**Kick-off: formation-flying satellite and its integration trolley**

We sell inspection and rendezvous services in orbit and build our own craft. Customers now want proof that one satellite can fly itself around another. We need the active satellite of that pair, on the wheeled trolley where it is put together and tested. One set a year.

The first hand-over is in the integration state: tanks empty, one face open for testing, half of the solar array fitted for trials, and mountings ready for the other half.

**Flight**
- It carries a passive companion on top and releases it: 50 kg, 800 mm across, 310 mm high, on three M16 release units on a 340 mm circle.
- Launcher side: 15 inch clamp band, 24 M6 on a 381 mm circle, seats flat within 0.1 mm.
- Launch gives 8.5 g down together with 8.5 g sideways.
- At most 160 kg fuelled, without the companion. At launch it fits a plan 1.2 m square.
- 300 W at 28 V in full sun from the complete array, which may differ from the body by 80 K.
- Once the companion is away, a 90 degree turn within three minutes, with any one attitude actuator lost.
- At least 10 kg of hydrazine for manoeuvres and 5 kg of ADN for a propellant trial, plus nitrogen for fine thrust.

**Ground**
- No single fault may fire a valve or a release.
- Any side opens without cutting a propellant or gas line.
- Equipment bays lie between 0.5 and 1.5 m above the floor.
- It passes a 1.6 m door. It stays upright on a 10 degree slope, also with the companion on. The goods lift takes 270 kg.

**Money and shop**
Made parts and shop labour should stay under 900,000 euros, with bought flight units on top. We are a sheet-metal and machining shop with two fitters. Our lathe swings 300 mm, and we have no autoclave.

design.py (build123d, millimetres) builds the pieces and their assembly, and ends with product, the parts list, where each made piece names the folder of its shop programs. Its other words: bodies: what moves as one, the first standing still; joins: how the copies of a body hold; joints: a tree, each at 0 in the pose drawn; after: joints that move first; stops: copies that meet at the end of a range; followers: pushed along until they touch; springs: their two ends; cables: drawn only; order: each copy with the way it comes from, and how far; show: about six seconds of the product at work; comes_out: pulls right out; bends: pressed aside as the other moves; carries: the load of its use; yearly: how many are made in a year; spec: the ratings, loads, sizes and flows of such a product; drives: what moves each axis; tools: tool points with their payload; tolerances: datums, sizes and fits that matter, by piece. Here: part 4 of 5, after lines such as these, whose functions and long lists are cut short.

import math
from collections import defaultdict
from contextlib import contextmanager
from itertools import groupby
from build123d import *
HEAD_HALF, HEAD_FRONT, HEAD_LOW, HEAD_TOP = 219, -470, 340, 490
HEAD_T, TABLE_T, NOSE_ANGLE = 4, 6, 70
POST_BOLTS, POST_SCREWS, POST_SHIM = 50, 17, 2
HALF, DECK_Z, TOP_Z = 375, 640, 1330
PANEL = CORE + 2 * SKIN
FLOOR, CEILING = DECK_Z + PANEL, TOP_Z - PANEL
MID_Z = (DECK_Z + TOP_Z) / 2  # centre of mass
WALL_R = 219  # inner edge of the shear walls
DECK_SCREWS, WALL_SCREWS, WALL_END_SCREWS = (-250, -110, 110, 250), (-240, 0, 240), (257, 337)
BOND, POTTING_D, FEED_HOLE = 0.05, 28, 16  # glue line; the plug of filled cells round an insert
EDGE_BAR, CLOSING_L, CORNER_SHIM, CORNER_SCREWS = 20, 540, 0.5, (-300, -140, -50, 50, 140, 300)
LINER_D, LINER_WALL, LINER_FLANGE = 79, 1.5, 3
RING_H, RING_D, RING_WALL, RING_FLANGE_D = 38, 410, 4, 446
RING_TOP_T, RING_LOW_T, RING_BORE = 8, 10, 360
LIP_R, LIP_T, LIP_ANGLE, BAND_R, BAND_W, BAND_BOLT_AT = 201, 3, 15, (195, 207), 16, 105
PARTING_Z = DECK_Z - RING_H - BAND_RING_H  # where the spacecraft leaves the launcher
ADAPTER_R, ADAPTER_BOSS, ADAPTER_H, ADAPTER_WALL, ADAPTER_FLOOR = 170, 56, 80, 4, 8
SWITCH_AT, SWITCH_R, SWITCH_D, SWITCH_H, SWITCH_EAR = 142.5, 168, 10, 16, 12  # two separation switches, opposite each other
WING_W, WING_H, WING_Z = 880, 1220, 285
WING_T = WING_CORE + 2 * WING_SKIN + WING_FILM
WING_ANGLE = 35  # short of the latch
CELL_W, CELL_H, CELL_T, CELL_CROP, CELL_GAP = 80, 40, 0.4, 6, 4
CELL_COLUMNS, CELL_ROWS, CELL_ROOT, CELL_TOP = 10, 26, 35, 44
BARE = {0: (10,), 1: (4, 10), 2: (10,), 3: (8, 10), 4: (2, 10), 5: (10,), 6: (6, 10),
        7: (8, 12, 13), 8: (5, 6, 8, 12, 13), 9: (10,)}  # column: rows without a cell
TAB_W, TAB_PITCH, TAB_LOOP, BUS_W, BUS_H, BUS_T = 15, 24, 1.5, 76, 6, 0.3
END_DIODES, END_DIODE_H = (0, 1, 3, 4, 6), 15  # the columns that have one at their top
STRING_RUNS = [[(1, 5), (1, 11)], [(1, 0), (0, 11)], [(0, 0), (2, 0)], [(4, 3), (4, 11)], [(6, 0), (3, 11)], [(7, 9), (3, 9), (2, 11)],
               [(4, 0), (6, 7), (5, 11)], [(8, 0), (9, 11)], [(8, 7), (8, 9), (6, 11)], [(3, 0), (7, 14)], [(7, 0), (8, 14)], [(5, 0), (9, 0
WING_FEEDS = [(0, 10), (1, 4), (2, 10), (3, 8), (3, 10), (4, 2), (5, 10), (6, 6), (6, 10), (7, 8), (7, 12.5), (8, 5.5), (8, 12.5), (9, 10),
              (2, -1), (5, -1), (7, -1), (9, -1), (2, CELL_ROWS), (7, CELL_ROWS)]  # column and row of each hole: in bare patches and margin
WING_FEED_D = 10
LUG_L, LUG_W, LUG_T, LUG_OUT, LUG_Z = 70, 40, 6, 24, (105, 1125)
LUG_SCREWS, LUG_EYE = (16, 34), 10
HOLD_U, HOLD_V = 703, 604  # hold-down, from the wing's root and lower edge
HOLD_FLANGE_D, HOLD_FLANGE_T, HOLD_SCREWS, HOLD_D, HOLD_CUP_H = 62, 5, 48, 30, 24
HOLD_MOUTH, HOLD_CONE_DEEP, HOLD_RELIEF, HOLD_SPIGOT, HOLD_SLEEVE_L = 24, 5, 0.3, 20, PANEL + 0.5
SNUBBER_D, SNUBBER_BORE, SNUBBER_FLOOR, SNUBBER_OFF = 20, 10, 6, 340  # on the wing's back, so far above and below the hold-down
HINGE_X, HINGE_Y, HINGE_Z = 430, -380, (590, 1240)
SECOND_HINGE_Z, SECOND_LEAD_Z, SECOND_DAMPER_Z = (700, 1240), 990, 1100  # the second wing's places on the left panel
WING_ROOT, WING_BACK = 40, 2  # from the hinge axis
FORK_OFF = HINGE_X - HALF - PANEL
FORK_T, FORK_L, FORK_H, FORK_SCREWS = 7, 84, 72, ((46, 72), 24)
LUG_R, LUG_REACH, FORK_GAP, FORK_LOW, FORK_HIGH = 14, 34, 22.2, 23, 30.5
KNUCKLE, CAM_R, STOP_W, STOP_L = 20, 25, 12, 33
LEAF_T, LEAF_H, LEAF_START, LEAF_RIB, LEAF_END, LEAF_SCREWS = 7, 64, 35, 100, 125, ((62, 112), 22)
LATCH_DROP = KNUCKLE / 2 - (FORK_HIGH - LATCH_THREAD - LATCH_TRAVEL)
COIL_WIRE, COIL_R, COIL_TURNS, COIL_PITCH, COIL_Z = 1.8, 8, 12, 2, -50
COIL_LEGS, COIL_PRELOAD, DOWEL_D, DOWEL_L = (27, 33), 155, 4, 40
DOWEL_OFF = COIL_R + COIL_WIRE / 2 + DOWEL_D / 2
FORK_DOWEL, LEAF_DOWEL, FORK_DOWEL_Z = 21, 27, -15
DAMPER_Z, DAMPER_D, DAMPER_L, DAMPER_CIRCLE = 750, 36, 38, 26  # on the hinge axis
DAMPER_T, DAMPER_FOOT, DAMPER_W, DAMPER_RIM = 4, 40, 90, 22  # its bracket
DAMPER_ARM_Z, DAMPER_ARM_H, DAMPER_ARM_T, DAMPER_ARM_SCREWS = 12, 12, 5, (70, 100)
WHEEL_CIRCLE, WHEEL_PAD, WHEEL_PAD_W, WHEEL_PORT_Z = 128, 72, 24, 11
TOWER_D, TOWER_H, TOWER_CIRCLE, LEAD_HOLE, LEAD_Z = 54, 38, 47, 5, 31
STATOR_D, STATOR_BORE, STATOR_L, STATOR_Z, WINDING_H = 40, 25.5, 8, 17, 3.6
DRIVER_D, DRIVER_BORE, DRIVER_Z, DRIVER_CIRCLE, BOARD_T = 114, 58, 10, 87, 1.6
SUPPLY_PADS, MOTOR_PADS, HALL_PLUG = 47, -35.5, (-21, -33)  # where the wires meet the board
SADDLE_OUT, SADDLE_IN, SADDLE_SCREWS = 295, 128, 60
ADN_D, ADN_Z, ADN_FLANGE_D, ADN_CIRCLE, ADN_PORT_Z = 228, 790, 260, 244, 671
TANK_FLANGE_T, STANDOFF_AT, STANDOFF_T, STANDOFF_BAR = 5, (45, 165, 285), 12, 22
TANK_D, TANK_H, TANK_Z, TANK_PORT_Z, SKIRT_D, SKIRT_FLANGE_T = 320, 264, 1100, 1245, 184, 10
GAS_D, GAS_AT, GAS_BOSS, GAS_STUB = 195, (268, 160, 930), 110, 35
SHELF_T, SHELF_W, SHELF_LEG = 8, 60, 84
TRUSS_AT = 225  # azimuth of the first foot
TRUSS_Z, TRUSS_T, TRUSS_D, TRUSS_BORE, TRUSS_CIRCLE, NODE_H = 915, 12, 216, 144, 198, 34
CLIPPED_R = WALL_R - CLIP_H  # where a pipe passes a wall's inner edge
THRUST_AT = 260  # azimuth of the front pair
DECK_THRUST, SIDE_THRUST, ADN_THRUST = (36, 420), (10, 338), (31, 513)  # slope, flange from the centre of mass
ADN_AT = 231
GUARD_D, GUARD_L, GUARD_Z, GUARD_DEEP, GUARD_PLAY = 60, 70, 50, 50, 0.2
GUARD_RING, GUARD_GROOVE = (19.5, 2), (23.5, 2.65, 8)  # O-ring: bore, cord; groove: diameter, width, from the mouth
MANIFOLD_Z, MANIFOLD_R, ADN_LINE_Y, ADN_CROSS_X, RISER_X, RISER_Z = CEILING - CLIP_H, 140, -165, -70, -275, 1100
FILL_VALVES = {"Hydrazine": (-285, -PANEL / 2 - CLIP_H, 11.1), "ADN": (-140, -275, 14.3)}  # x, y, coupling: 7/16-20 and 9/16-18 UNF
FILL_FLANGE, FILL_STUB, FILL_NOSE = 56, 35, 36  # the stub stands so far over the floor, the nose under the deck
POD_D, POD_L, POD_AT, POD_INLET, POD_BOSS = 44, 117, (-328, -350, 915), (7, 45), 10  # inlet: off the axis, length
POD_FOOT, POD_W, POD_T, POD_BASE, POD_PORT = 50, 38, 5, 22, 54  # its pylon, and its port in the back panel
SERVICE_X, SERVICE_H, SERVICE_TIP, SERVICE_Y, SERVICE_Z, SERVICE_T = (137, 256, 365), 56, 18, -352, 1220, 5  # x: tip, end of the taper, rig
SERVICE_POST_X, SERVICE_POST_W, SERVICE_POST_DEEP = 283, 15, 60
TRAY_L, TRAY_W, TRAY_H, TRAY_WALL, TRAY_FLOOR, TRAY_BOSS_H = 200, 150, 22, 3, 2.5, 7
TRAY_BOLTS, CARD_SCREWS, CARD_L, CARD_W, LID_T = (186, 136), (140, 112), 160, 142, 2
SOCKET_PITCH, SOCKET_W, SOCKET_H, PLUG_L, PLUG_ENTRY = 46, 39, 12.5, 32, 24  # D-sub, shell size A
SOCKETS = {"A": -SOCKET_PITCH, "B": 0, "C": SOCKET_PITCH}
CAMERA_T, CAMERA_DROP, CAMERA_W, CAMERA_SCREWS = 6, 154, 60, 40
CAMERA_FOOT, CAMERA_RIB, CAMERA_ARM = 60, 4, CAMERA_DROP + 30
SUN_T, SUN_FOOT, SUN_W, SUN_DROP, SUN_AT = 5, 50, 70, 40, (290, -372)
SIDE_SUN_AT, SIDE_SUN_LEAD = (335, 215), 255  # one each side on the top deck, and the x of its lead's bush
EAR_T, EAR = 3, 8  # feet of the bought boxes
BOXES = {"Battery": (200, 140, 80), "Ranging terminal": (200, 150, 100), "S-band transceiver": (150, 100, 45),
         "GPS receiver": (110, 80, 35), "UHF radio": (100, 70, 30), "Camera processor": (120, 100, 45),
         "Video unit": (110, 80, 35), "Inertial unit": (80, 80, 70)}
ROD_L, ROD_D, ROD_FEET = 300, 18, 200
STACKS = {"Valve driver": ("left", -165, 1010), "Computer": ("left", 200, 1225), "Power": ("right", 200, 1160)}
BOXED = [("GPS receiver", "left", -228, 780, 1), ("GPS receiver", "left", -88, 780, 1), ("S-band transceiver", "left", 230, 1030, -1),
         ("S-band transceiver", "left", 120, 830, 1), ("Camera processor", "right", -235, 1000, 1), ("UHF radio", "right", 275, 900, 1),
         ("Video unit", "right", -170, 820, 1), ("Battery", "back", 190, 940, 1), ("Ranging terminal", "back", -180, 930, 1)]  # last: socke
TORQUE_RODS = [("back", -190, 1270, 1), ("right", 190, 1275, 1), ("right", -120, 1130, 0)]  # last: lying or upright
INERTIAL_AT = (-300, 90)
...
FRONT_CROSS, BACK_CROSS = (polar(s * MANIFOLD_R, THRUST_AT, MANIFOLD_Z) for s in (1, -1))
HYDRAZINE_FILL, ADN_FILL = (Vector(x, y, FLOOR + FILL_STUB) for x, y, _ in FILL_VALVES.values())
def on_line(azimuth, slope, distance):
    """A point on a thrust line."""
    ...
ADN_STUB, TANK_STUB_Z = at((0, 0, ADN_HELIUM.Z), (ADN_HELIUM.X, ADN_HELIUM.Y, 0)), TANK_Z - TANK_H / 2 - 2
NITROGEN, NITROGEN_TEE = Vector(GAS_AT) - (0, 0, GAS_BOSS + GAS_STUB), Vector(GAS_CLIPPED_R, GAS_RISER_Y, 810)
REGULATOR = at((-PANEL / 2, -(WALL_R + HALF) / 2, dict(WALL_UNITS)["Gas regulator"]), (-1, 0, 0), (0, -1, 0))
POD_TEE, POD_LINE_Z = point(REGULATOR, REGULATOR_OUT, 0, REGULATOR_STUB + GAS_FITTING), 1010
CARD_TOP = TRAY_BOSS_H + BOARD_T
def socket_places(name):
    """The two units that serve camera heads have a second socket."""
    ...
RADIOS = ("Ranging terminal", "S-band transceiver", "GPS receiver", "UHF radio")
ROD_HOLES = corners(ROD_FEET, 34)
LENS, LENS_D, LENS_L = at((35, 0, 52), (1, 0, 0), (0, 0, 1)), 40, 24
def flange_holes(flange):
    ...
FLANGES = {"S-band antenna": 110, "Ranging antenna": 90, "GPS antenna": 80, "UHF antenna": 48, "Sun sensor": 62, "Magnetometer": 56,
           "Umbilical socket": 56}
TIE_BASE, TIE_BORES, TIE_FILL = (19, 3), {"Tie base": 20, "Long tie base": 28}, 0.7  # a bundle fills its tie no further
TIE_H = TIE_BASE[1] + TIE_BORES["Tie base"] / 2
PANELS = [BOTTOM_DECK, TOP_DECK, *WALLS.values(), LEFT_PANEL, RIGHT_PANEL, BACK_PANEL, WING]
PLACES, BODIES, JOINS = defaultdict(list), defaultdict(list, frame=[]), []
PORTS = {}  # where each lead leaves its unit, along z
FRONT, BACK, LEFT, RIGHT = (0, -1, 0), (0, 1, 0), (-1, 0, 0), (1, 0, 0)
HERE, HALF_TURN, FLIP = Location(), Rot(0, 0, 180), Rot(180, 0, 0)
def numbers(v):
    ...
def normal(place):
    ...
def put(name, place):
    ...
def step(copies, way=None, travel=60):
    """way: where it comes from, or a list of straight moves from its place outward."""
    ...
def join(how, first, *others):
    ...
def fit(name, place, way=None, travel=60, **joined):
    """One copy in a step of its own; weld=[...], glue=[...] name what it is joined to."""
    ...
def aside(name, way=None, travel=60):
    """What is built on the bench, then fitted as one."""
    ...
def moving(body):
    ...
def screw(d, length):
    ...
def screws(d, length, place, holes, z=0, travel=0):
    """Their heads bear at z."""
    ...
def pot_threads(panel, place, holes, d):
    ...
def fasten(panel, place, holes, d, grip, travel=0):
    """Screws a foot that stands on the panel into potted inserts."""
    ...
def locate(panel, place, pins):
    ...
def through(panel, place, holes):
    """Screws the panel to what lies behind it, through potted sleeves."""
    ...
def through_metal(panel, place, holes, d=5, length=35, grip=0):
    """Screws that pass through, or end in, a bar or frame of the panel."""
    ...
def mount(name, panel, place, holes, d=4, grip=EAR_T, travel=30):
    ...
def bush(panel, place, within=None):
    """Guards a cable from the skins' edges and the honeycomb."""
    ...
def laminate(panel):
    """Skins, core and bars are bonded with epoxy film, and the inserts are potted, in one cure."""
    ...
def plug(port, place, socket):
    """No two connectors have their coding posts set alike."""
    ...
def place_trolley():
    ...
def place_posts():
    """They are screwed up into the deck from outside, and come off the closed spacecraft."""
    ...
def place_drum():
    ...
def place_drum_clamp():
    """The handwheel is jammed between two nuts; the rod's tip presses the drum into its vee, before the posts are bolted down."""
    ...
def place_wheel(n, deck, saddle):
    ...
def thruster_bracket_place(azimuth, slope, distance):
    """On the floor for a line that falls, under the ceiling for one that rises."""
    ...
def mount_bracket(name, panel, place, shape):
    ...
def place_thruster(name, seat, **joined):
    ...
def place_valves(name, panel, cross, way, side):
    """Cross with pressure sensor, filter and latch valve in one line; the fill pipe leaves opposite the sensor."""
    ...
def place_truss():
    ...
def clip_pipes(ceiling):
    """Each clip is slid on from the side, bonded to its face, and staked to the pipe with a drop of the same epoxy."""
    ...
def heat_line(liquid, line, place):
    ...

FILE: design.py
def place_propulsion():
    """The pipes are laid in from above, the lowest first."""
    turns = (HERE, HALF_TURN)
    lows = [mount_bracket("Deck thruster bracket", BOTTOM_DECK, turn * thruster_bracket_place(THRUST_AT, -DECK_THRUST[0], DECK_THRUST[1]), DECK_BRACKET)
            for turn in turns]
    adn_inlet, adn_valve = place_valves("ADN", BOTTOM_DECK, at((ADN_CROSS_X, ADN_LINE_Y, ADN_LINE_Z), RIGHT, BACK), UP, 1)
    adn_tee = fit("Weld tee", at(ADN_TEE, RIGHT, UP), RIGHT, 20, weld=[adn_valve])
    fit("ADN fill pipe", HERE, UP, weld=[adn_inlet, "ADN service valve-1"])
    with aside("ADN tank with its pipe", UP, 700):
        outlet = put("ADN tank outlet", at((0, 0, ADN_PORT_Z), polar(1, ADN_PORT_AT)))
        step([put("ADN tank", Pos(Z=ADN_Z)), outlet, put("ADN tank stub", ADN_STUB)])
        fit("ADN tank pipe", HERE, polar(1, ADN_PORT_AT), 30, weld=[outlet, adn_inlet])
    crown = polar(cos(35), TRUSS_AT - 120, sin(35))
    PORTS["ADN heater"] = Pos(Z=ADN_Z) * at(crown * ADN_D / 2, crown)
    screws(5, 16, Pos(Z=ADN_Z), ADN_HOLES, TANK_FLANGE_T)
    place_truss()
    seat = mount_bracket("ADN thruster bracket", BOTTOM_DECK, thruster_bracket_place(ADN_AT, -ADN_THRUST[0], ADN_THRUST[1]), ADN_BRACKET)
    fit("ADN lower pipe", HERE, UP, 30, weld=[adn_tee, place_thruster("ADN thruster", seat)])
    place_nitrogen_lines()
    turned = Rot(0, 0, TRUSS_AT)
    with aside("Hydrazine tank on its ring", UP, 500):
        outlet = put("Hydrazine tank outlet", at((0, 0, TANK_PORT_Z), polar(1, TANK_PORT_AT)))
        tank, _, stub = step([put("Hydrazine tank", Pos(Z=TANK_Z) * turned), outlet, put("Hydrazine tank stub", at((0, 0, TANK_STUB_Z), DOWN))])
        PORTS["Hydrazine heater"] = at(polar(TANK_D / 2, TRUSS_AT - 90, TANK_Z), polar(1, TRUSS_AT - 90))
        for azimuth in range(45, 360, 60):
            fit("Harness saddle", Pos(Z=TRUSS_Z + TRUSS_T + SKIRT_FLANGE_T) * Rot(0, 0, azimuth), polar(1, azimuth), 20, glue=[tank])
        fit("Truss ring", Pos(Z=FLOOR) * turned, DOWN)
        screws(5, 20, Pos(Z=TRUSS_Z) * turned * FLIP, SKIRT_HOLES)
        fit("Hydrazine helium pipe", HERE, DOWN, 60, weld=[stub, "Hydrazine helium valve-1"])
    for node in NODES:
        screws(6, 20, node, [(0, 0)])
    fit("ADN helium pipe", HERE, [polar(16, 345), (0, 0, 500)], weld=["ADN tank stub-1", "ADN helium valve-1"])
    seats = []
    for out, wall, low in zip((-1, 1), (WALLS[180], WALLS[0]), lows):
        side = mount_bracket("Side thruster bracket", wall, at((out * SIDE_THRUST[1] * cos(SIDE_THRUST[0]), PANEL / 2, MID_Z), BACK, (out, 0, 0)), SIDE_BRACKET)
        seats.append([place_thruster("Hydrazine thruster", seat) for seat in (low, side)])
    bond_ties("Right wall skin-1")
    place_nitrogen_tank()
    branches = [[fit("Lower thruster pipe", turn, UP, 600, weld=[low])] for turn, (low, _) in zip(turns, seats)]
    branches[0].append(fit("Side thruster pipe", HERE, UP, 600, weld=[seats[0][1]]))
    fit("Back pod pipe", HERE, [(0, 0, 10), (-6, 6, 0), (0, 0, 450)], weld=["Gas tee-2", "Pod inlet-2"])
    UPPER_PIPES.append(fit("ADN upper pipe", HERE, UP, 650, weld=[adn_tee]))
    heat_line("ADN", UPPER_PIPES[0], at((CLIPPED_R, 0, ADN_RISER_TOP - 90), FRONT, UP))
    past_shelf = [(-5, 0, 0), (0, 0, 40), (-10, 0, 0), (0, 0, 110), (15, 0, 0), (0, 0, 450)]
    branches[1].append(fit("Right thruster pipe", HERE, past_shelf, weld=[seats[1][1]]))
    inlet, valve = place_valves("Hydrazine", WALLS[180], Pos(RISER_X, RISER_Y, RISER_Z), BACK, -1)
    line = fit("Hydrazine fill pipe", HERE, UP, 620, weld=[inlet, "Hydrazine service valve-1"])
    heat_line("Hydrazine", line, at((HYDRAZINE_FILL.X, HYDRAZINE_FILL.Y, RISER_Z - 55), FRONT, UP))
    fit("Hydrazine tank pipe", HERE, BACK, 120, weld=[outlet, inlet])
    forward = polar(1, THRUST_AT)
    with aside("Manifold", UP):
        tee, crosses = fit("Weld tee", at((0, 0, MANIFOLD_Z), forward, polar(1, THRUST_AT - 90))), []
        for turn, pipes in zip(turns, branches):
            tube = fit("Manifold tube", turn, heading(turn, *forward), 20, weld=[tee])
            crosses.append(fit("Weld cross", turn * at(FRONT_CROSS, forward, polar(1, THRUST_AT + 90)), heading(turn, *forward), 20, weld=[tube, *pipes]))
    fit("Hydrazine feed pipe", HERE, UP, 80, weld=[valve, tee])
    UPPER_PIPES.extend(fit("Upper thruster pipe", turn, UP, 200, weld=[cross]) for turn, cross in zip(turns, crosses))


def place_nitrogen_lines():
    """The fill valves come with the top deck, and their stubs are welded on then."""
    with aside("Nitrogen tee with its fill pipe", UP, 550):
        tee = fit("Gas tee", at(NITROGEN_TEE, BACK, RIGHT))
        fit("Nitrogen fill pipe", HERE, RIGHT, 20, weld=[tee, "Gas service valve-1"])
    fit("Regulator pipe", HERE, UP, 550, weld=[tee, "Gas regulator-1"])


def finish_gas_lines():
    tee = fit("Gas tee", at(POD_TEE, LEFT, UP), LEFT, 20, weld=["Gas regulator-1"])
    fit("Front pod pipe", HERE, FRONT, 80, weld=[tee, "Pod inlet-1"])
    relief = REGULATOR * RELIEF_SEAT
    fit("Relief valve", relief, normal(relief), 15)


def place_nitrogen_tank():
    x, y, z = GAS_AT
    shelves = {side: at((x, PANEL / 2, z + side * GAS_BOSS), BACK, (0, 0, -side)) for side in (-1, 1)}
    with aside("Nitrogen tank on its shelves", BACK, 380):
        step([put("Nitrogen tank", Pos(GAS_AT)), put("Nitrogen tank stub", at((x, y, z - GAS_BOSS), DOWN))])
        for side, shelf in shelves.items():
            fit("Tank shelf", shelf, (0, 0, side), GAS_STUB + 10)
            screws(4, 16, at((x, y, z + side * GAS_BOSS), (0, 0, side), RIGHT), GAS_HOLES, SHELF_T)
    for shelf in shelves.values():
        fasten(WALLS[0], shelf, SHELF_HOLES, 5, SHELF_T)
    fit("Nitrogen tank pipe", HERE, BACK, 400, weld=["Gas tee-1", "Nitrogen tank stub-1"])


def place_pod(deck, side):
    """The two pods lie opposite each other about the centre of mass: one stands on the floor, one hangs from the ceiling."""
    x, y, z = CENTRE - side * (Vector(POD_AT) - CENTRE)
    bracket, pod = at((x, y, MID_Z + side * INNER_H / 2), (0, 0, -side), (0, side, 0)), at((x, y, z), (0, side, 0), UP)
    with aside(f"Pod on the {deck.name.lower()}", (side, 0, 0), 80):
        fit("Pod bracket", bracket)
        copy, _ = step([put("Cold gas pod", pod), put("Pod inlet", pod * at((0, -POD_INLET[0], -POD_BOSS), DOWN))], normal(pod), POD_INLET[1] + 5)
        screws(4, 12, pod * FLIP, POD_SCREWS, POD_T)
    through(deck, bracket * FLIP * Pos(Z=PANEL), POD_HOLES)
    PORTS[copy] = pod * FLIP * Pos(Z=POD_BOSS)


def place_service_bracket():
    post = at((SERVICE_POST_X, SERVICE_Y + SERVICE_T, CEILING), DOWN, FRONT)
    plate = at((0, SERVICE_Y + SERVICE_T, SERVICE_Z), FRONT, RIGHT)
    with aside("Service bracket with its valves", DOWN):
        fit("Service bracket", plate)
        for name, x, y, d in SERVICE_PORTS:
            place = plate * Pos(x, y, SERVICE_T)
            PORTS[fit(name, place, FRONT, GAS_STUB + 5)] = place * FLIP * Pos(Z=d)
            fit(f"Thin nut M{d}", place * FLIP * Pos(Z=SERVICE_T), BACK, GAS_STUB)
        fit("Service post", post, BACK, 20)
        screws(5, 16, plate, SERVICE_HOLES, SERVICE_T)
    through(TOP_DECK, post * FLIP * Pos(Z=PANEL), SERVICE_POST_HOLES)


# Equipment

SIDES = {"left": (LEFT_PANEL, LEFT), "right": (RIGHT_PANEL, RIGHT), "back": (BACK_PANEL, BACK)}


def inside(side, along, z, up=1):
    """On a side panel's inner face, with y up (1), down (-1) or level (0)."""
    outward = Vector(SIDES[side][1])
    spot = (along, HALF, z) if side == "back" else (outward.X * HALF, along, z)
    return at(spot, -outward, outward.cross(Vector(UP))) * Rot(0, 0, 90 - 90 * up)


def place_stack(name, panel, place):
    way = normal(place)
    for n in (1, 2):
        tray = place * Pos(Z=(n - 1) * TRAY_H)
        ports = [tray * at((x, TRAY_W / 2, CARD_TOP + SOCKET_H / 2), BACK, LEFT) for x in SOCKETS.values()]
        with aside(f"{name} module {n}", way, 30):
            fit("Avionics tray", tray)
            with aside(f"{name} card {n}", way, 30):
                board = fit(f"{name} board", tray * Pos(Z=TRAY_BOSS_H))
                sockets = [fit("D-sub socket", port, way, 20, solder=[board]) for port in ports]
            screws(3, 6, tray, corners(*CARD_SCREWS), CARD_TOP)
            for letter, port, socket in zip(SOCKETS, ports, sockets):
                plug(f"{name} {n}{letter}", port, socket)
    fit("Avionics lid", place * Pos(Z=2 * TRAY_H), way, 20)
    fasten(panel, place, corners(*TRAY_BOLTS), 5, 2 * TRAY_H + LID_T)


def place_box(name, panel, place):
    l, w, _ = BOXES[name]
    box = mount(name, panel, place, ear_holes(l + 4, w))
    for port, socket in zip((box, f"{box} B"), socket_places(name)):
        plug(port, place * socket, box)
    if name in RADIOS:
        PORTS[f"{box} coax"] = place * at((l / 2 - 12, w / 2 + 14, 16), BACK)


def place_outside(panel, face, units):
    for name, x, y in units:
        place = face(x, y)
        panel.pierce(place.position, FEED_HOLE)
        PORTS[mount(name, panel, place, flange_holes(FLANGES[name]))] = place * FLIP * Pos(Z=PANEL + 4)


def place_sun_sensor(deck, bracket):
    sensor = bracket * at((0, 0, SUN_DROP), RIGHT, BACK)
    mount("Sun sensor bracket", deck, bracket, SUN_HOLES, 4, SUN_T)
    PORTS[fit("Sun sensor", sensor, normal(sensor), 30)] = sensor * FLIP * Pos(Z=PANEL + 4)
    screws(4, 12, sensor, flange_holes(FLANGES["Sun sensor"]), EAR_T)


def place_camera(x, y, azimuth, port, way):
    bracket = at((x, y, CEILING), DOWN, polar(1, azimuth))
    camera = bracket * at((0, 0, CAMERA_DROP), RIGHT, BACK)
    with aside(f"Camera at {azimuth} degrees on its bracket", way):
        fit("Camera bracket", bracket)
        PORTS[fit("Baffled camera", camera, normal(camera), 20)] = camera * FLIP * Pos(Z=10)
        screws(4, 12, camera * Rot(0, 0, 90) * FLIP, corners(CAMERA_SCREWS, CAMERA_SCREWS)[::3], CAMERA_T)
    locate(TOP_DECK, bracket, CAMERA_PINS)
    fasten(TOP_DECK, bracket, CAMERA_HOLES, 4, CAMERA_T, CAMERA_ARM + 20 if azimuth > 180 else 0)
    if port:
        BACK_PANEL.pierce(point(camera, 0, 0, (HALF + PANEL / 2 - y) / sin(azimuth)), port)


def place_top_deck():
    top = Pos(Z=TOP_Z)
    with aside("Top deck, fitted out", UP, 300):
        step(["@Top deck"])
        bond_ties("Top deck")
        fit("Companion adapter", top, UP, 30)
        through_metal(TOP_DECK, top, ADAPTER_HOLES, 6, 25, ADAPTER_FLOOR)
        for (x, y), within in zip(ADAPTER_SEATS, ("Top deck frame-1", None, None)):
            bush(TOP_DECK, at((x, y, CEILING), DOWN), within)
            PORTS[fit("Separation nut", Pos(x, y, TOP_Z + ADAPTER_H), UP, 30)] = at((x, y, TOP_Z + ADAPTER_H - 20), DOWN)
        place_outside(TOP_DECK, lambda x, y: top * Pos(x, y), OUTSIDE["top"])
        for side in (-1, 1):
            place_sun_sensor(TOP_DECK, at((side * SIDE_SUN_AT[0], SIDE_SUN_AT[1], TOP_Z), UP, (side, 0, 0)))
            bush(TOP_DECK, top * Pos(side * SIDE_SUN_LEAD, SIDE_SUN_AT[1]))
        place_service_bracket()
        place_wheel(4, TOP_DECK, at((-SADDLE_OUT, -SADDLE_IN - SADDLE_PATH[-1][0], CEILING), DOWN, BACK))
        seats = [mount_bracket("ADN thruster bracket", TOP_DECK, thruster_bracket_place(ADN_AT - 180, *ADN_THRUST), ADN_BRACKET)]
        for azimuth in (THRUST_AT, THRUST_AT - 180):
            seats.append(mount_bracket("Deck thruster bracket", TOP_DECK, thruster_bracket_place(azimuth, *DECK_THRUST), DECK_BRACKET))
        for camera in CAMERAS[:2]:
            place_camera(*camera, [(0, 0, -30)])
    through_metal(TOP_DECK, top, WALL_ENDS)
    through_metal(TOP_DECK, top, WALL_TIES, 8, 40)  # to hoist the spacecraft, lifting eyes take the place of these screws
    for name, seat, line in zip(("ADN thruster", "Hydrazine thruster", "Hydrazine thruster"), seats, UPPER_PIPES):
        place_thruster(name, seat, weld=[line])
    place_camera(*CAMERAS[2], [(0, 0, -60), (24, 0, 0), (0, -250, 0)])  # from the open front, under the gas lines


HINGES, DAMPER = [Pos(HINGE_X, HINGE_Y, z) for z in HINGE_Z], Pos(HINGE_X, HINGE_Y, DAMPER_Z)
HOLD_AT = (HINGE_Y + WING_ROOT + HOLD_U, WING_Z + HOLD_V)


def fit_out_left_panel():
    """The second wing is not fitted; the inserts and holes for its hinges, damper, hold-down and leads are ready."""
    for z in SECOND_HINGE_Z:
        pot_threads(LEFT_PANEL, at((-HALF - PANEL, HINGE_Y, z), LEFT, BACK), FORK_HOLES, 5)
    pot_threads(LEFT_PANEL, at((-HALF - PANEL, HINGE_Y + DAMPER_OFF, SECOND_DAMPER_Z), LEFT, DOWN), DAMPER_FOOT_HOLES, 5)
    cup = at((-HALF - PANEL, *HOLD_AT), LEFT, BACK)
    pot_threads(LEFT_PANEL, cup, HOLD_HOLES, 5)
    LEFT_PANEL.pierce(cup.position, HOLD_SPIGOT + 0.6)
    bush(LEFT_PANEL, at((-HALF - PANEL, LEAD_HOLES_Y, SECOND_LEAD_Z), LEFT))


def fit_out_right_panel():
    with aside("Damper on its bracket", RIGHT):
        fit("Damper bracket", DAMPER * DAMPER_BRACKET)
        with moving("wing"):
            rotor = put("Damper rotor", DAMPER * Rot(0, 0, WING_ANGLE))
        step([put("Damper housing", DAMPER), rotor], DOWN, 35)
        screws(4, 12, DAMPER, DAMPER_HOLES, DAMPER_T)
    fasten(RIGHT_PANEL, DAMPER * DAMPER_BRACKET, DAMPER_FOOT_HOLES, 5, DAMPER_T)
    for name, hinge in zip(FORKS, HINGES):
        with aside(f"{name} with its dowel", RIGHT):
            fork = fit(name, hinge)
            fit("Spring dowel", hinge * Pos(-DOWEL_OFF, FORK_DOWEL, FORK_DOWEL_Z - DOWEL_L), DOWN, 20, press=[fork])
        fasten(RIGHT_PANEL, hinge * at((-FORK_OFF, 0, 0), RIGHT, BACK), FORK_HOLES, 5, FORK_T)
    cup = at((HALF + PANEL, *HOLD_AT), RIGHT, BACK)
    mount("Hold-down cup", RIGHT_PANEL, cup, HOLD_HOLES, 5, HOLD_FLANGE_T)
    RIGHT_PANEL.pierce(cup.position, HOLD_SPIGOT + 0.6)
    with moving("kick-off"):
        pin = put("Kick-off pin", cup * KICK_SEAT)
    step([put("Kick-off body", cup * KICK_SEAT), pin], RIGHT, 30)
    PORTS[fit("Release nut", cup * Pos(Z=-HOLD_SLEEVE_L), LEFT, 40)] = cup * FLIP * Pos(Z=HOLD_SLEEVE_L + 50)
    for z in LEAD_HOLES_Z:
        bush(RIGHT_PANEL, at((HALF + PANEL, LEAD_HOLES_Y, z), RIGHT))


def place_side(side):
    panel, outward = SIDES[side]
    with aside(f"{panel.name}, fitted out", outward, 280):
        step(["@" + panel.name])
        for name, (where, along, z) in STACKS.items():
            if where == side:
                place_stack(name, panel, inside(side, along, z, -1))
        for name, where, *spot in BOXED:
            if where == side:
                place_box(name, panel, inside(side, *spot))
        for where, *spot in TORQUE_RODS:
            if where == side:
                place = inside(side, *spot)
                PORTS[mount("Torque rod", panel, place, ROD_HOLES)] = place * Pos(Z=16 + ROD_D / 2)
        if side == "back":
            place_outside(panel, lambda x, z: at((x, HALF + PANEL, z), BACK, RIGHT), OUTSIDE["back"])
        else:
            fit_out_right_panel() if side == "right" else fit_out_left_panel()
        line_ports(panel)
        bond_ties(panel.name)
    deck_rows, face = [(x, s * (OUTER_H - PANEL) / 2) for x in DECK_SCREWS for s in (-1, 1)], panel.place * Pos(Z=PANEL)
    (through if side == "right" else through_metal)(panel, face, deck_rows)
    through(panel, face, [(0, z) for z in WALL_SCREWS])


def join_corners():
    """The side panels are screwed to the back panel's edge bars."""
    for panel, out in ((LEFT_PANEL, -1), (RIGHT_PANEL, 1)):
        edge = at((out * (HALF - CORNER_SHIM), HALF + PANEL / 2, MID_Z), (out, 0, 0), UP)
        fit("Corner shim", edge, BACK, 30)
        through_metal(panel, edge * Pos(Z=CORNER_SHIM + PANEL), [(z, 0) for z in CORNER_SCREWS])


THRUSTER_PORTS = {LEFT_PANEL: [(THRUST_AT - 90, 0)], RIGHT_PANEL: [(RIGHT_THRUST_AT, 0)],
                  BACK_PANEL: [(ADN_AT - 180, ADN_THRUST[0]), *((THRUST_AT - 180, s * DECK_THRUST[0]) for s in (1, -1))]}


def line_ports(panel):
    outward = normal(panel.place)
    for azimuth, slope in THRUSTER_PORTS[panel]:
        middle = on_line(azimuth, slope, (HALF + PANEL / 2) / (on_line(azimuth, slope, 1) - CENTRE).dot(outward))
        panel.pierce(middle, LINER_D)
        fit("Port liner", at(middle + outward * PANEL / 2, outward), outward, 30, glue=[f"{panel.name} core-1"])


# Wing

CELL_PITCH = (CELL_W + CELL_GAP, CELL_H + CELL_GAP)
CELL_FACE = WING.place * Pos(Z=WING_T)
STRINGS = (5, 3, 2, 1)


def cell_top(column, row):
    return CELL_ROOT + CELL_W / 2 + column * CELL_PITCH[0], WING_H - CELL_TOP - row * CELL_PITCH[1]


def wing_back(u, v, x=RIGHT):
    return WING.place * at((u, v, 0), DOWN, x)


HOLD = wing_back(HOLD_U, HOLD_V)


def wing_hole(u, v, d):
    WING.holes.append((u, v, d, d))
    WING_THROUGH.append(WING.holes[-1])


def cell_runs():
    """The number of cells in each unbroken run, by its column and first row."""
    runs = {}
    for column in range(CELL_COLUMNS):
        for bare, rows in groupby(range(CELL_ROWS), lambda row: row in BARE[column]):
            row, *others = rows
            if not bare:
                runs[column, row] = 1 + len(others)
    return runs


CELL_RUNS = cell_runs()
FEED_SPOTS = [(u, v - CELL_H / 2) for u, v in (cell_top(*feed) for feed in WING_FEEDS)]


def bus_bars(column, row):
    """The plus bar over a run, and the minus bar under it."""
    (u, top), (_, low) = cell_top(column, row), cell_top(column, row + CELL_RUNS[column, row])
    return (u, top + BUS_H / 2 + (CELL_GAP + END_DIODE_H) * (row == 0 and column in END_DIODES)), (u, low - BUS_H / 2)


def place_cells():
    """Each run of cells is welded in series and ends in bus bars; all are bonded to the film with silicone."""
    layers = defaultdict(list)
    for (column, row), left in CELL_RUNS.items():
        if row == 0 and column in END_DIODES:
            end = CELL_FACE * Pos(*cell_top(column, row))
            layers["tabs"].append(put("Interconnects of 1", end * Pos(Y=CELL_PITCH[1])))
            layers["cells"].append(put("End diode", end * Pos(Y=CELL_GAP)))
        layers["bars"] += [put("Bus bar", CELL_FACE * Pos(*bar)) for bar in bus_bars(column, row)]
        while left:
            count = next(n for n in STRINGS if n <= left)
            place = CELL_FACE * Pos(*cell_top(column, row))
            layers["cells"].append(put(f"Cell string of {count}", place))
            layers["tabs"].append(put(f"Interconnects of {count}", place))
            row, left = row + count, left - count
    for copies in layers.values():
        join("glue", "Wing film-1", *step(copies, normal(CELL_FACE), 10))


def place_wing():
    turned = Rot(0, 0, WING_ANGLE)
    with moving("wing"), aside("Wing, fitted out", RIGHT, 80):
        step(["@Wing"])
        place_cells()
        for u, v in FEED_SPOTS:
            wing_hole(u, v, WING_FEED_D)
        join("glue", "Wing core-1", *step([put("Wing bush", wing_back(u, v)) for u, v in FEED_SPOTS], -normal(WING.place), 20))
        diodes = wing_back(*DIODES_AT)
        fit("Diode block", diodes, normal(diodes), 20, glue=["Wing back skin-1"])
        for v in LUG_Z:
            for place in (wing_back(0, v), wing_back(WING_W, v, LEFT)):
                mount("Handling lug", WING, place, [(x, 0) for x in LUG_SCREWS], 5, LUG_T)
        wing_hole(HOLD_U, HOLD_V, HOLD_SPIGOT + 0.6)
        mount("Hold-down cone", WING, HOLD, HOLD_HOLES, 5, HOLD_FLANGE_T)
        with moving("hold-down bolt"):
            bolt = put("Hold-down bolt", HOLD * Pos(Z=BOLT_HEAD_Z) * FLIP)
        step([put("Bolt cartridge", HOLD), bolt], -normal(HOLD), 40)
        for n, hinge in enumerate(HINGES, 1):
            place = hinge * turned
            with aside(f"Leaf {n}", heading(place, *BACK)):
                leaf = fit("Hinge leaf", place)
                for way in (UP, DOWN):
                    fit("Hinge bush", place * at(Vector(way) * KNUCKLE / 2, way), way, 12, press=[leaf])
                fit("Spring dowel", place * Pos(LEAF_DOWEL, -DOWEL_OFF, KNUCKLE / 2 - DOWEL_L), DOWN, 20, press=[leaf])
            fasten(WING, place * at((0, -WING_BACK, 0), BACK, RIGHT), LEAF_HOLES, 5, LEAF_T)
        for side in (-1, 1):
            place = wing_back(SNUBBER_U, HOLD_V + side * SNUBBER_OFF)
            post = fit("Snubber post", place, normal(place), 20)
            fasten(WING, place, [(0, 0)], 5, SNUBBER_FLOOR, travel=SNUBBER_H + 15)
            fit("Snubber pad", place * Pos(Z=SNUBBER_H), normal(place), 20, glue=[post])
    for n, hinge in enumerate(HINGES, 1):
        fit("Hinge spring", hinge * Pos(Z=COIL_Z), DOWN, 35)
        fit("Hinge pin", hinge, DOWN, 90)
        fit("Hinge clip", hinge * Pos(Z=CLIP_Z + 0.05) * HALF_TURN, RIGHT, 15)
        latch = hinge * Pos(LATCH_SPOT + (0, 0, FORK_HIGH))
        with moving(f"latch {n}"):
            pin = put("Latch pin", latch * Pos(Z=LATCH_DROP))
        step([put("Latch body", latch), pin], UP, 30)
    sensor = HINGES[0] * Pos(SENSOR_SPOT + (0, 0, FORK_HIGH))  # at the fixed hinge, where its gap stays
    PORTS[fit("Deployment sensor", sensor, UP, 25)] = sensor * Pos(Z=16)
    fit("Thin nut M5", sensor, UP, 20)
    with moving("wing"):
        fit("Damper arm", DAMPER * turned * Pos(Z=DAMPER_ARM_Z), UP, 20)
        fasten(WING, DAMPER * turned * at((0, -WING_BACK, 0), BACK, RIGHT), DAMPER_ARM_HOLES, 5, DAMPER_ARM_T)


def place_covers():
    """Remove before flight."""
    for name, n in (("Tall wheel bag", 1), ("Wheel bag", 4)):
        copy = put(name, WHEELS[n - 1] * Pos(Z=BAG_Z))
        step([copy], [normal(WHEELS[n - 1]) * 40, (0, -200, 0)])
        join("press", copy, f"Wheel cover-{n}")
    seat = SEATS["ADN thruster-1"]
    fit("Thruster bag", Pos(point(seat, 0, 0, THRUSTER_BAG_Z)), normal(seat), 70, press=["ADN thruster-1"])
    fit("Pod bag", at(POD_AT, FRONT, RIGHT) * Pos(Z=POD_BAG_Z), FRONT, 90, press=["Cold gas pod-1"])
    for n, camera in enumerate(PLACES["Small camera"][:2], 1):
        fit("Camera bag", camera * LENS * Pos(Z=LENS_L - 4), FRONT, 40, press=[f"Small camera-{n}"])
    for copy, seat in SEATS.items():
        if seat.position.Y < -HALF / 2 and copy.startswith("Hydrazine"):
            with aside(f"Guard for {copy}", normal(seat), 50):
                fit("Nozzle guard", seat * Pos(Z=GUARD_Z))
                fit("Guard ring", seat * Pos(Z=GUARD_Z + GUARD_GROOVE[2] + GUARD_GROOVE[1] / 2), -normal(seat), 15, press=[copy])
    fit("Antenna bag", PLACES["S-band antenna"][1] * Pos(Z=ANTENNA_BAG_Z), UP, 50, press=["S-band antenna-2"])


WHEELS, NODES, UPPER_PIPES, SEATS = [], [], [], {}

def place_bottom_deck():
    under = at((0, 0, DECK_Z), DOWN, RIGHT)
    step([put("Post shim", Pos(x, y, HEAD_TOP)) for x, y in POSTS], UP)
    with aside("Bottom deck, fitted out", UP, 160):
        step(["@Bottom deck"])
        with aside("Launcher ring on the separation system", DOWN):
            parting = Pos(Z=PARTING_Z)
            step([put("Fly-away ring", parting), put("Launcher side ring", parting * Rot(0, 0, 2 * SWITCH_AT) * FLIP),
                  put("Clamp band", parting * Rot(0, 0, BAND_BOLT_AT))])
            for x, y in SWITCH_HOLES:
                switch = parting * Pos(x, y, SWITCH_EAR)
                PORTS[fit("Separation switch", switch, UP, 20)] = switch * Pos(Z=SWITCH_H)
            ring = Pos(Z=DECK_Z - RING_H)
            fit("Launcher ring", ring, UP)
            screws(6, 20, ring, LAUNCH_BOLTS, RING_LOW_T)
        through_metal(BOTTOM_DECK, under, RING_HOLES, 6, 25, RING_TOP_T)
        for x, y in (*SWITCH_HOLES, SUN_LEAD_AT):
            bush(BOTTOM_DECK, Pos(x, y, FLOOR))
        step([put("Tank standoff", upright(a + 90, polar(ADN_CIRCLE / 2, a, FLOOR))) for a in STANDOFF_AT], UP)
        step(["@" + wall.name for wall in WALLS.values()], UP)
        through_metal(BOTTOM_DECK, under, WALL_TIES, 8, 50, RING_TOP_T)
        through_metal(BOTTOM_DECK, under, WALL_ENDS)
        through(BOTTOM_DECK, under, [(x, -y) for x, y in ADN_FEET])
        place_outside(BOTTOM_DECK, lambda x, y: under * Pos(x, -y), OUTSIDE["bottom"])
        for liquid, (x, y, _) in FILL_VALVES.items():
            BOTTOM_DECK.pierce((x, y, DECK_Z), FEED_HOLE)
            mount(f"{liquid} service valve", BOTTOM_DECK, under * Pos(x, -y), flange_holes(FILL_FLANGE), travel=PANEL + FILL_STUB + 5)
        place_sun_sensor(BOTTOM_DECK, at((*SUN_AT, DECK_Z), DOWN, FRONT))  # this one looks the way the cells do
        place_drum()
        place_posts()
    place_drum_clamp()
    for x, y in POSTS:
        seats = [at((x + s * POST_BOLTS / 2, y, HEAD_TOP - TABLE_T), DOWN) for s in (-1, 1)]
        step([put(screw(8, 20), seat) for seat in seats], [(0, 0, -190), (0, y, 0)])


def place_all():
    place_trolley()
    place_bottom_deck()
    place_propulsion()
    place_box("Inertial unit", BOTTOM_DECK, Pos(*INERTIAL_AT, FLOOR) * Rot(0, 0, -90))
    for n in range(3):
        place_wheel(n + 1, BOTTOM_DECK, Rot(0, 0, 90 * n) * Pos(SADDLE_IN, -SADDLE_OUT, FLOOR))
    for name, z in WALL_UNITS:
        place = at((-PANEL / 2, -(WALL_R + HALF) / 2, z), LEFT, FRONT)
        PORTS[fit(name, place, FRONT, 140)] = place * at((-36, 0, 20), LEFT)
        fasten(WALLS[270], place, WALL_UNIT_HOLES[name], 4, EAR_T)
    camera = at((PANEL / 2, (WALL_R + HALF) / 2, CLOSE_CAMERA[0]), RIGHT, BACK)
    PORTS[mount("Small camera", WALLS[90], camera, WALL_UNIT_HOLES["Small camera"])] = camera * at((-36, 0, 20), LEFT)
    BACK_PANEL.pierce((camera * LENS).position, CLOSE_CAMERA[1])
    BACK_PANEL.pierce(2 * CENTRE - Vector(POD_AT), POD_PORT)
    finish_gas_lines()
    clip_pipes(ceiling=False)
    bond_ties("Bottom deck", "Front wall", "Left wall", "Back wall", "Right wall skin-2")
    place_top_deck()
    place_pod(BOTTOM_DECK, -1)
    place_pod(TOP_DECK, 1)
    clip_pipes(ceiling=True)  # all three systems are now closed, and are proof- and leak-tested before any side panel is on
    for side in SIDES:
        place_side(side)
    join_corners()
    place_wing()
    place_covers()
    for panel in PANELS[:-1]:
        laminate(panel)
    with moving("wing"):
        laminate(WING)


# Harness but for the front bundles: a ring round the tank's skirt, trunks to it, and a branch from each port.
# It is tied to bonded bases about every 150, and keeps off the propellant lines

RING = [(round(x), round(y), 945) for x, y in circle_of(250, 12)]
LEAD_OUT, SPREAD = 18, 2.5  # straight length behind a port; wires lie side by side in a bundle
TIE_RUN, HARNESS_BEND = 14, 20  # straight length each side of a tie; how far before a corner the bend starts
TIES = []


def tie(*spot):
    TIES.append(spot)
    return spot


TRUNKS = [
    # over the right bay and down the front wall
    [(348, -322, 1250), (335, -364, 1288), tie(255, -362, 1296), tie(125, -362, 1296), (45, -350, 1285), tie(24, -300, 1240), tie(24, -245, 1170),
     tie(24, -245, 1090), tie(24, -240, 1000), (63, -108, 945)],
    # down the right panel's edge and across the floor
    [tie(362, -360, 1150), tie(362, -360, 1050), tie(362, -360, 940), tie(362, -360, 830), tie(362, -360, 730), (345, -363, 685),
     tie(300, -363, 674), tie(170, -363, 674), (130, -361, 684), (55, -318, 815), tie(24, -290, 870), tie(24, -240, 915), (63, -108, 945)],
    # over the left bay
    [tie(-362, -360, 770), tie(-362, -360, 875), tie(-362, -360, 1030), tie(-362, -360, 1130), tie(-362, -360, 1220), (-345, -364, 1275),
     (-295, -365, 1294), tie(-215, -363, 1296), (-180, -360, 1296), tie(-105, -285, 1296), tie(-24, -235, 1185), tie(-24, -235, 1050),
     (0, -125, 945)],
]
BRANCHES = {  # each ends on the ring, a trunk or another branch
    "ADN heater": [(-62, 108, 945)],
    "ADN latch": [tie(24, -235, 810), (24, -290, 870)],
    "ADN line": [(125, 0, 945)],
    "ADN pressure": [(-106, -67, 691), tie(-165, -45, 674), (-235, -24, 780)],
    "ADN thruster-1": [(-306, -244, 719), (-362, -290, 712), (-364, -352, 720), (-362, -360, 770)],
    "ADN thruster-2": [tie(315, 210, 1296), (315, 150, 1296)],
    "Arming plug-1": [(348, -322, 1250)],
    "Baffled camera-3": [(24, -245, 1090)],
    "Baffled camera-1": [(-54, 189, 1191), (-24, 250, 1170)],
    "Baffled camera-2": [(-150, 201, 1191), tie(-135, 240, 1296), (-90, 285, 1296)],
    "Battery-1": [tie(210, 362, 1065), (270, 362, 1035)],
    "Camera processor-1": [(362, -285, 1095)],
    "Camera processor-1 B": [tie(362, -285, 1095), (362, -360, 1050)],
    "Cold gas pod-1": [tie(-362, -270, 900), (-362, -135, 885)],
    "Cold gas pod-2": [(362, 255, 1005)],
    "Computer 1A": [tie(-362, 90, 1080), tie(-250, 24, 1020), (-125, 0, 945)],
    "Computer 1B": [(-362, 90, 1080)],
    "Computer 1C": [(-362, 90, 1080)],
    "Computer 2A": [(-362, 90, 1080)],
    "Computer 2B": [(-362, 90, 1080)],
    "Computer 2C": [(-362, 90, 1080)],
    "Deployment sensor-1": [(419, -380, 685), (416, -340, 700), (356, -340, 700), (300, -363, 674)],
    "Gas regulator-1": [(0, -125, 945)],
    "GPS antenna-1": [tie(-235, -24, 780), (-235, -24, 915)],
    "GPS antenna-2": [(362, 60, 1200)],
    "GPS receiver-1": [(-362, -135, 885)],
    "GPS receiver-1 coax": [(-362, -135, 885)],
    "GPS receiver-2": [(-310, -24, 915)],
    "GPS receiver-2 coax": [(-310, -24, 915)],
    "Hydrazine heater": [tie(-235, 24, 1065), tie(-362, 30, 1035), tie(-362, 30, 945), tie(-310, 24, 915), (-235, 24, 945)],
    "Hydrazine latch": [(-362, 90, 1080)],
    "Hydrazine line": [(-285, -68, 1009), (-235, -24, 915)],
    "Hydrazine pressure": [tie(-340, 24, 1080), (-250, 24, 1020)],
    "Hydrazine thruster-1": [(-81, -273, 784), tie(-24, -235, 870), (-63, -108, 945)],
    "Hydrazine thruster-2": [tie(-235, 24, 945), (-125, 0, 945)],
    "Hydrazine thruster-3": [(81, 273, 748), (24, 235, 780)],
    "Hydrazine thruster-4": [tie(235, 24, 945), (125, 0, 945)],
    "Hydrazine thruster-5": [(-81, -255, 1204), (-24, -235, 1185)],
    "Hydrazine thruster-6": [tie(165, 362, 1110), (210, 362, 1065)],
    "Inertial unit-1": [(-210, 72, 695), tie(-235, 24, 765), (-235, 24, 840)],
    "Magnetometer-1": [(320, -362, 1262), (335, -364, 1288)],
    "Magnetometer-2": [tie(-210, -180, 1296), (-105, -285, 1296)],
    "Power 1A": [(335, 125, 1045), tie(325, 24, 1035), (250, 24, 1005)],
    "Power 1B": [(362, 120, 1050)],
    "Power 1C": [(362, 120, 1050)],
    "Power 2A": [(356, 136, 1035), (362, 120, 1050)],
    "Power 2B": [(362, 120, 1050)],
    "Power 2C": [(362, 120, 1050)],
    "Ranging antenna-1": [tie(-240, 362, 1050), tie(-105, 362, 1050), (-24, 250, 1020)],
    "Ranging antenna-2": [tie(-24, 250, 855), (0, 125, 945)],
    "Ranging antenna-3": [tie(270, 362, 1035), (362, 255, 1005)],
    "Ranging terminal-1": [(-105, 362, 1050)],
    "Ranging terminal-1 coax": [(-24, 250, 1020)],
    "Release nut-1": [tie(315, 362, 915), tie(362, 255, 1005), tie(362, 120, 1050), (362, 60, 1065)],
    "S-band antenna-1": [tie(255, -315, 674), (170, -363, 674)],
    "S-band antenna-2": [(-105, -285, 1296)],
    "S-band transceiver-1": [tie(-362, 225, 900), tie(-362, 225, 780), (-362, 105, 750)],
    "S-band transceiver-1 coax": [(-362, 225, 900)],
    "S-band transceiver-2": [(-362, 225, 900)],
    "S-band transceiver-2 coax": [(-359, 201, 930), (-362, 225, 900)],
    "Separation nut-1": [(0, 170, 1300), tie(-24, 235, 1230), (-24, 250, 1170)],
    "Separation nut-2": [(-147, -85, 1300), (-210, -180, 1296)],
    "Separation nut-3": [(147, -85, 1300), tie(235, -24, 1185), (235, -24, 1050)],
    "Separation switch-1": [(-133, 102, 678), (-235, 24, 765)],
    "Separation switch-2": [(133, -102, 678), (240, -195, 674)],
    "Small camera-1": [(-24, -235, 1050)],
    "Small camera-2": [(0, -125, 945)],
    "Small camera-3": [tie(24, 235, 1005), (0, 125, 945)],
    "Sun sensor-1": [tie(-362, 105, 750), tie(-280, 24, 795), tie(-235, 24, 840), (-125, 0, 945)],
    "Sun sensor-2": [tie(255, -275, 627), (205, -220, 612), (200, -215, 630), (200, -215, 678), tie(240, -255, 674), (255, -315, 674)],
    "Sun sensor-3": [(160, -350, 1285), (125, -362, 1296)],
    "Sun sensor-4": [(-255, 215, 1370), (-255, 215, 1292), tie(-210, 240, 1296), (-90, 285, 1296)],
    "Sun sensor-5": [(255, 215, 1370), (255, 215, 1292), (315, 150, 1296)],
    "Sun sensor-6": [(290, 353, 866), (315, 362, 915)],
    "Torque rod-1": [tie(315, 150, 1296), tie(362, 60, 1200), tie(362, 60, 1065), tie(250, 24, 1005), (125, 0, 945)],
    "Torque rod-2": [tie(235, -24, 1050), (125, 0, 945)],
    "Torque rod-3": [tie(-90, 285, 1296), tie(-24, 250, 1170), tie(-24, 250, 1020), (0, 125, 945)],
    "UHF antenna-1": [(-114, -309, 1287), (-105, -285, 1296)],
    "UHF radio-1": [(362, 255, 1005)],
    "UHF radio-1 coax": [(362, 120, 1050)],
    "Umbilical socket-1": [tie(24, -310, 770), (24, -290, 870)],
    "Valve driver 1A": [(-345, -95, 880), (-310, -24, 915)],
    "Valve driver 1B": [tie(-362, -135, 885), tie(-310, -24, 915), tie(-235, -24, 915), (-125, 0, 945)],
    "Valve driver 1C": [tie(-362, -270, 855), (-362, -360, 875)],
    "Valve driver 2A": [(-310, -24, 915)],
    "Valve driver 2B": [(-362, -135, 885)],
    "Valve driver 2C": [(-362, -135, 885)],
    "Video unit-1": [(362, -240, 900)],
    "Video unit-1 B": [tie(362, -240, 900), (362, -360, 830)],
    "wheel 1": [tie(240, -195, 674), (240, -255, 674)],
    "wheel 2": [tie(105, 225, 674), tie(24, 235, 780), tie(24, 235, 885), (0, 125, 945)],
    "wheel 3": [tie(-330, 165, 674), (-362, 105, 750)],
    "wheel 4": [(-105, -285, 1296)],
}
NEXT = {a: b for run in (*TRUNKS, *BRANCHES.values()) for a, b in zip(run, run[1:])}


def to_ring(port):
    spots = BRANCHES[port][:1]
    while spots[-1] in NEXT:
        spots.append(NEXT[spots[-1]])
    return spots


def way_between(a, b):
    out, back = to_ring(a), to_ring(b)
    meet = next((spot for spot in out if spot in back), None)
    if meet:
        return out[:out.index(meet) + 1] + back[:back.index(meet)][::-1]
    start, turn = RING.index(out[-1]), (RING.index(back[-1]) - RING.index(out[-1]) + 6) % 12 - 6
    return out + [RING[(start + k) % 12] for k in range(0, turn, 1 if turn > 0 else -1)[1:]] + back[::-1]


def cable(d, finish, *through):
    return {"d": d, "finish": finish, "through": [[body, *map(numbers, rest)] for body, *rest in through]}


def eased(spots, bend):
    """A run of straights with its corners rounded."""
    spots = [Vector(spot) for spot, _ in groupby(spots, tuple)]
    way = spots[:1]
    for before, corner, after in zip(spots, spots[1:], spots[2:]):
        a, b = (corner + (to - corner).normalized() * min(bend, 0.45 * (to - corner).length) for to in (before, after))
        way += [corner] if (corner - a).get_angle(b - corner) < 10 else [a, (a + b) / 4 + corner / 2, b]
    way.append(spots[-1])
    return [a + (b - a) * k / count for a, b in zip(way, way[1:]) for count in [math.ceil((b - a).length / 70)] for k in range(count)] + way[-1:]


def laid(n, a, b, run=None):
    """The n-th wire's points from port a to port b; it passes straight through each tie."""
    across, over = (n % 3 - 1) * SPREAD, (n // 3 % 3 - 1) * SPREAD
    first, last, way = PORTS[a], PORTS[b], run or way_between(a, b)
    spots = [first.position, point(first, 0, 0, LEAD_OUT)]
    for spot, after in zip(way, [*way[1:], point(last, 0, 0, LEAD_OUT)]):
        if spot in TIE_SEATS:
            name, _, seat = TIE_SEATS[spot]
            reach = math.copysign(TIE_RUN, (Vector(after) - spots[-1]).dot(heading(seat, *RIGHT)))
            spots += [point(seat, x, across, TIE_BASE[1] + TIE_BORES[name] / 2 + over) for x in (-reach, reach)]
        else:
            spots.append(Vector(spot) + Vector(across, across, over) * (spot in NEXT or spot in RING))
    _, *spots, _ = eased([*spots, point(last, 0, 0, LEAD_OUT), last.position], HARNESS_BEND)
    return [("frame", first.position, normal(first)), *(("frame", spot) for spot in spots), ("frame", last.position, -normal(last))]


def wheel_leads(seat):
    top = DRIVER_Z + BOARD_T
    inlet = [(0, WHEEL_PAD - 10, WHEEL_PORT_Z + 3), (0, 54, top + 4), (0, SUPPLY_PADS, top)]
    motor = [(0, 2 - STATOR_D / 2, LEAD_Z - 1), (0, -24, LEAD_Z), (0, -31, LEAD_Z - 1), (0, MOTOR_PADS, LEAD_Z - 8), (0, MOTOR_PADS, top)]
    hall = [*motor[:3], (-8, -35, LEAD_Z - 3), (-19, -33, top + 12), (*HALL_PLUG, top + 6)]
    return [cable(2, "white plastic", *(("frame", point(seat, *spot)) for spot in lead)) for lead in (inlet, motor, hall)]


WING_WIRE_D, WING_BEND = 1.5, 6
ON_BUS, ON_FILM = WING_T + BUS_T + WING_WIRE_D / 2, WING_T + 2
LINKS_V, FEEDS_V, MARGIN_WAY = 672, DIODES_AT[1] - 12, 9  # two ways across the wing's back, where the wires are spot-bonded


def wing_wire(finish, spots):
    return cable(WING_WIRE_D, finish, *(("wing", point(WING.place, *spot)) for spot in eased(spots, WING_BEND)))


def from_bar(n, bar, level):
    """The n-th wire from a bus bar through the nearest hole, and along the wing's back to its way across."""
    hole = Vector(min(FEED_SPOTS, key=lambda spot: math.dist(spot, bar)))
    (u, v), lane, deep = bar, level + n % 12 * 2, -3 - n // 12 * WING_WIRE_D
    margin = [] if u == hole.X else [(u, hole.Y + MARGIN_WAY, ON_FILM), (hole.X + math.copysign(15, u - hole.X), hole.Y + MARGIN_WAY, ON_FILM)]
    x, y, _ = hole + polar(WING_WIRE_D, 72 * n)
    return [(u, v, ON_BUS), *margin, (x, y, ON_FILM + 2), (x, y, deep - 2), (x, lane, deep)]


def wing_wires():
    """The runs of a string are joined over the cells' side where their bars are neighbours, and behind the wing where not."""
    wires, end = [], DIODES_AT[0] + 20
    for n, runs in enumerate(STRING_RUNS):
        plus, *between, minus = (bar for run in runs for bar in bus_bars(*run))
        for k, bar, finish in ((n, plus, "#7a2018 plastic"), (n + 12, minus, "#d9a878 plastic")):
            spots = from_bar(k, bar, FEEDS_V)
            wires.append(wing_wire(finish, [*spots, (end, *spots[-1][1:])]))
        for a, b in zip(between[::2], between[1::2]):
            over = [(*a, ON_BUS), (*numbers((Vector(a) + Vector(b)) / 2)[:2], ON_FILM + 1), (*b, ON_BUS)]
            wires.append(wing_wire("#d9a878 plastic", over if math.dist(a, b) < 100 else from_bar(n, a, LINKS_V) + from_bar(n, b, LINKS_V)[::-1]))
    return wires


PORTS["wing hole"] = at((HALF + PANEL, LEAD_HOLES_Y, LEAD_HOLES_Z[1]), LEFT)
WING_LOOP = [("wing", point(WING.place, DIODES_AT[0] - 20, DIODES_AT[1], -6), heading(WING.place, *LEFT)),
             ("wing", point(WING.place, 20, DIODES_AT[1] - 10, -9)), ("wing", (HINGE_X + 8, HINGE_Y + 8, 1020)),
             ("frame", (HINGE_X - 6, HINGE_Y + 4, 975)), ("frame", (HINGE_X - 12, LEAD_HOLES_Y - 10, 946))]
WING_RUN = [(356, -342, 952), (362, -360, 1050), (362, -360, 1150), (340, -318, 1202)]
POWER, SIGNAL, PAIR, COAX = (6, "#efe6d2 plastic"), (4, "#f3dfe0 plastic"), (2.5, "#d9a878 plastic"), (4, "#b08a62 plastic")
THRUSTERS = [*(f"Hydrazine thruster-{n}" for n in range(1, 7)), "ADN thruster-1", "ADN thruster-2"]
HEATED = {1: [*THRUSTERS[:6], "Hydrazine heater", "Hydrazine line"], 2: [*THRUSTERS[6:], "ADN heater", "ADN line"]}
# Array: a wing has 12 strings of 19 to 22 cells, each behind its own diode; the shortest gives 46 V at 28 C and 39 V at 80 C.
#   A wing gives 6 A: 200 W to the full battery (33.6 V), and both wings 336 W at 28 V.
#   The charge is regulated by shunting a section: by the power board's processor, and over 33.8 V by a comparator with a supply of its own.
# The arming plug has four links: two array sections (six strings of each wing, 6 A), each to socket A of its own power board;
#   the battery (28 V, 18 Ah, 15 A) to both of them; and the firing bus, from the battery straight to socket A of both valve drivers.
#   The umbilical (28 V and CAN, on the ground) feeds the outlets; with the plug out, it cannot reach the firing bus.
# Each power board has six switched 28 V outlets with resettable fuses of 2.6 A, on sockets B and C; each outlet's cable also carries CAN.
#   Every other board makes its own 3.3 V.
# Wheels: one cable each from a power board to the driver in the wheel (three phases, 2.5 A peak; Hall sensors and speed pickup).
# Valve drivers, socket B: ten firing outputs of 2 A (5 A for 40 ms; 15 A in all), on the firing bus behind a time-lag fuse of 10 A.
#   A load has current only with the plug in, the driver's high-side switch on and its own low-side switch on. The high side is armed
#   by a computer, through a separation switch that is open on the launcher; the low side is switched by the driver's own controller.
#   Driver 1: six thruster valves, the latch valve's two coils, a release nut for each wing.
#   Driver 2: two thruster valves, two coils each of two latch valves, three separation nuts.
#   Each driver's high side also feeds the valves of one cold gas pod, which has their low-side switches in it.
#   Ten outputs, three high-side pins of 5 A and the pod's pair fill the 15 pins.
# Valve drivers, socket C: four heater outputs and two bridges for torque rods, with the logic on one outlet (1.5 A in all).
#   Driver 1: the six bed heaters as one, hydrazine tank, hydrazine lines, battery. Driver 2: two reactors, ADN tank, ADN lines.
# Computers, socket A: the arming line, and 28 V and CAN to three two-axis sun sensors each; the six face +-x, +-y and +-z.
#   Socket B: 5 V, 28 V and inputs for a magnetometer and the pressure and deployment sensors; 5 V and CAN to the logic of the cold gas pods.
#   Socket C: eight Pt1000 inputs, one for each thruster, tank and line heater, and the battery.
# Camera heads have their 5 V and their video link from the camera processor (five) and the video unit (one), which are on 28 V and CAN.
# One lead joins the CAN bus of the two halves, and the computers end it.
LEADS = [
    (POWER, "Arming plug-1", ["Battery-1", "Power 1A", "Power 2A"]),
    (SIGNAL, "Arming plug-1", ["Valve driver 1A", "Valve driver 2A"]),
    (POWER, "Power 2A", ["Umbilical socket-1"]),
    (SIGNAL, "Power 1B", ["Computer 1A", "Valve driver 1A", "S-band transceiver-1"]),
    (SIGNAL, "Power 2B", ["Computer 2A", "Valve driver 2A", "S-band transceiver-2"]),
    (SIGNAL, "Power 1C", ["wheel 1", "wheel 3", "Ranging terminal-1"]),
    (SIGNAL, "Power 2C", ["wheel 2", "wheel 4", "Camera processor-1"]),
    (SIGNAL, "Computer 1A", ["GPS receiver-1", "Inertial unit-1", "Power 2A"]),
    (SIGNAL, "Computer 2A", ["GPS receiver-2", "UHF radio-1", "Video unit-1"]),
    *((PAIR, f"Computer {n}A", [f"Sun sensor-{k}" for k in faces]) for n, faces in ((1, (1, 2, 4)), (2, (3, 5, 6)))),
    *((PAIR, f"Separation switch-{n}", [f"Computer {n}A", f"Valve driver {n}A"]) for n in (1, 2)),
    (PAIR, "Valve driver 1B", [*THRUSTERS[:6], "Hydrazine latch", "Release nut-1"]),
    (PAIR, "Valve driver 2B", [*THRUSTERS[6:], "ADN latch", "Gas regulator-1", *(f"Separation nut-{n}" for n in (1, 2, 3))]),
    (PAIR, "Valve driver 1C", [*HEATED[1], "Battery-1", "Torque rod-1"]),
    (PAIR, "Valve driver 2C", [*HEATED[2], "Torque rod-2", "Torque rod-3"]),
    (PAIR, "Computer 1B", ["Magnetometer-1", "Hydrazine pressure", "Gas regulator-1", "Cold gas pod-1"]),
    (PAIR, "Computer 2B", ["Magnetometer-2", "ADN pressure", "Deployment sensor-1", "Cold gas pod-2"]),
    (PAIR, "Computer 1C", HEATED[1]),
    (PAIR, "Computer 2C", [*HEATED[2], "Battery-1"]),
    (SIGNAL, "Camera processor-1", ["Baffled camera-3", "Baffled camera-1"]),
    (SIGNAL, "Camera processor-1 B", ["Baffled camera-2", "Small camera-1", "Small camera-3"]),
    (SIGNAL, "Video unit-1 B", ["Small camera-2"]),
    (COAX, "Ranging terminal-1 coax", [f"Ranging antenna-{n}" for n in (1, 2, 3)]),
    *((COAX, f"{radio}-{n} coax", [f"{aerial} antenna-{n}"]) for radio, aerial in (("S-band transceiver", "S-band"), ("GPS receiver", "GPS")) for n in (1, 2)),
    (COAX, "UHF radio-1 coax", ["UHF antenna-1"]),
    (PAIR, "Valve driver 2B", ["Cold gas pod-2"]),  # the current for its valves
]
WIRES = [(kind, a, b) for kind, a, ends in LEADS for b in ends]


def tie_seat(spot):
    """The tie for the bundle at this spot, the skin under it, and the place of its base, with x along the bundle."""
    wires = sum(d * d for (d, _), a, b in WIRES if spot in way_between(a, b))
    name = next(name for name, bore in TIE_BORES.items() if wires <= TIE_FILL * bore ** 2)
    for panel in PANELS[:-1]:
        x, y, z = panel.local(spot)
        for skin, face, side in ((1, 0, -1), (2, PANEL, 1)):
            if abs(z - face - side * TIE_H) < 1 and panel.x[0] < x < panel.x[1] and panel.y[0] < y < panel.y[1]:
                out, onward = normal(panel.place) * side, Vector(NEXT[spot]) - Vector(spot)
                return name, f"{panel.name} skin-{skin}", at(point(panel.place, x, y, face), out, onward - out * onward.dot(out))


def bond_ties(*faces):
    """Each base comes square on to its face, or round a corner where something stands in front of it."""
    for spot, (name, skin, seat) in TIE_SEATS.items():
        if skin.startswith(faces):
            fit(name, seat, [normal(seat) * 20, *(move for near, move in TIE_DETOURS.items() if near == spot)], glue=[skin])


TIE_SEATS = {spot: tie_seat(spot) for spot in TIES}
TIE_DETOURS = {(-165, -45, 674): (0, -20, 0), (240, -255, 674): (0, 40, 0), (24, 235, 780): (40, 0, 0), (-235, 24, 1065): (25, 0, 0),
               (-235, -24, 915): (0, -20, 0)}
place_all()
CABLES = [*(cable(*kind, *laid(n, a, b)) for n, (kind, a, b) in enumerate(WIRES)),
          cable(*PAIR, *laid(0, "Valve driver 1B", "Cold gas pod-1", BRANCHES["Cold gas pod-1"][:1])),  # the current for its valves, by the short way
          cable(7, "#b56f9a plastic", *WING_LOOP, *laid(0, "wing hole", "Arming plug-1", WING_RUN)),
          *wing_wires(), *(lead for seat in WHEELS for lead in wheel_leads(seat))]


def copies(name, piece):
    return [place * piece for place in PLACES[name]]
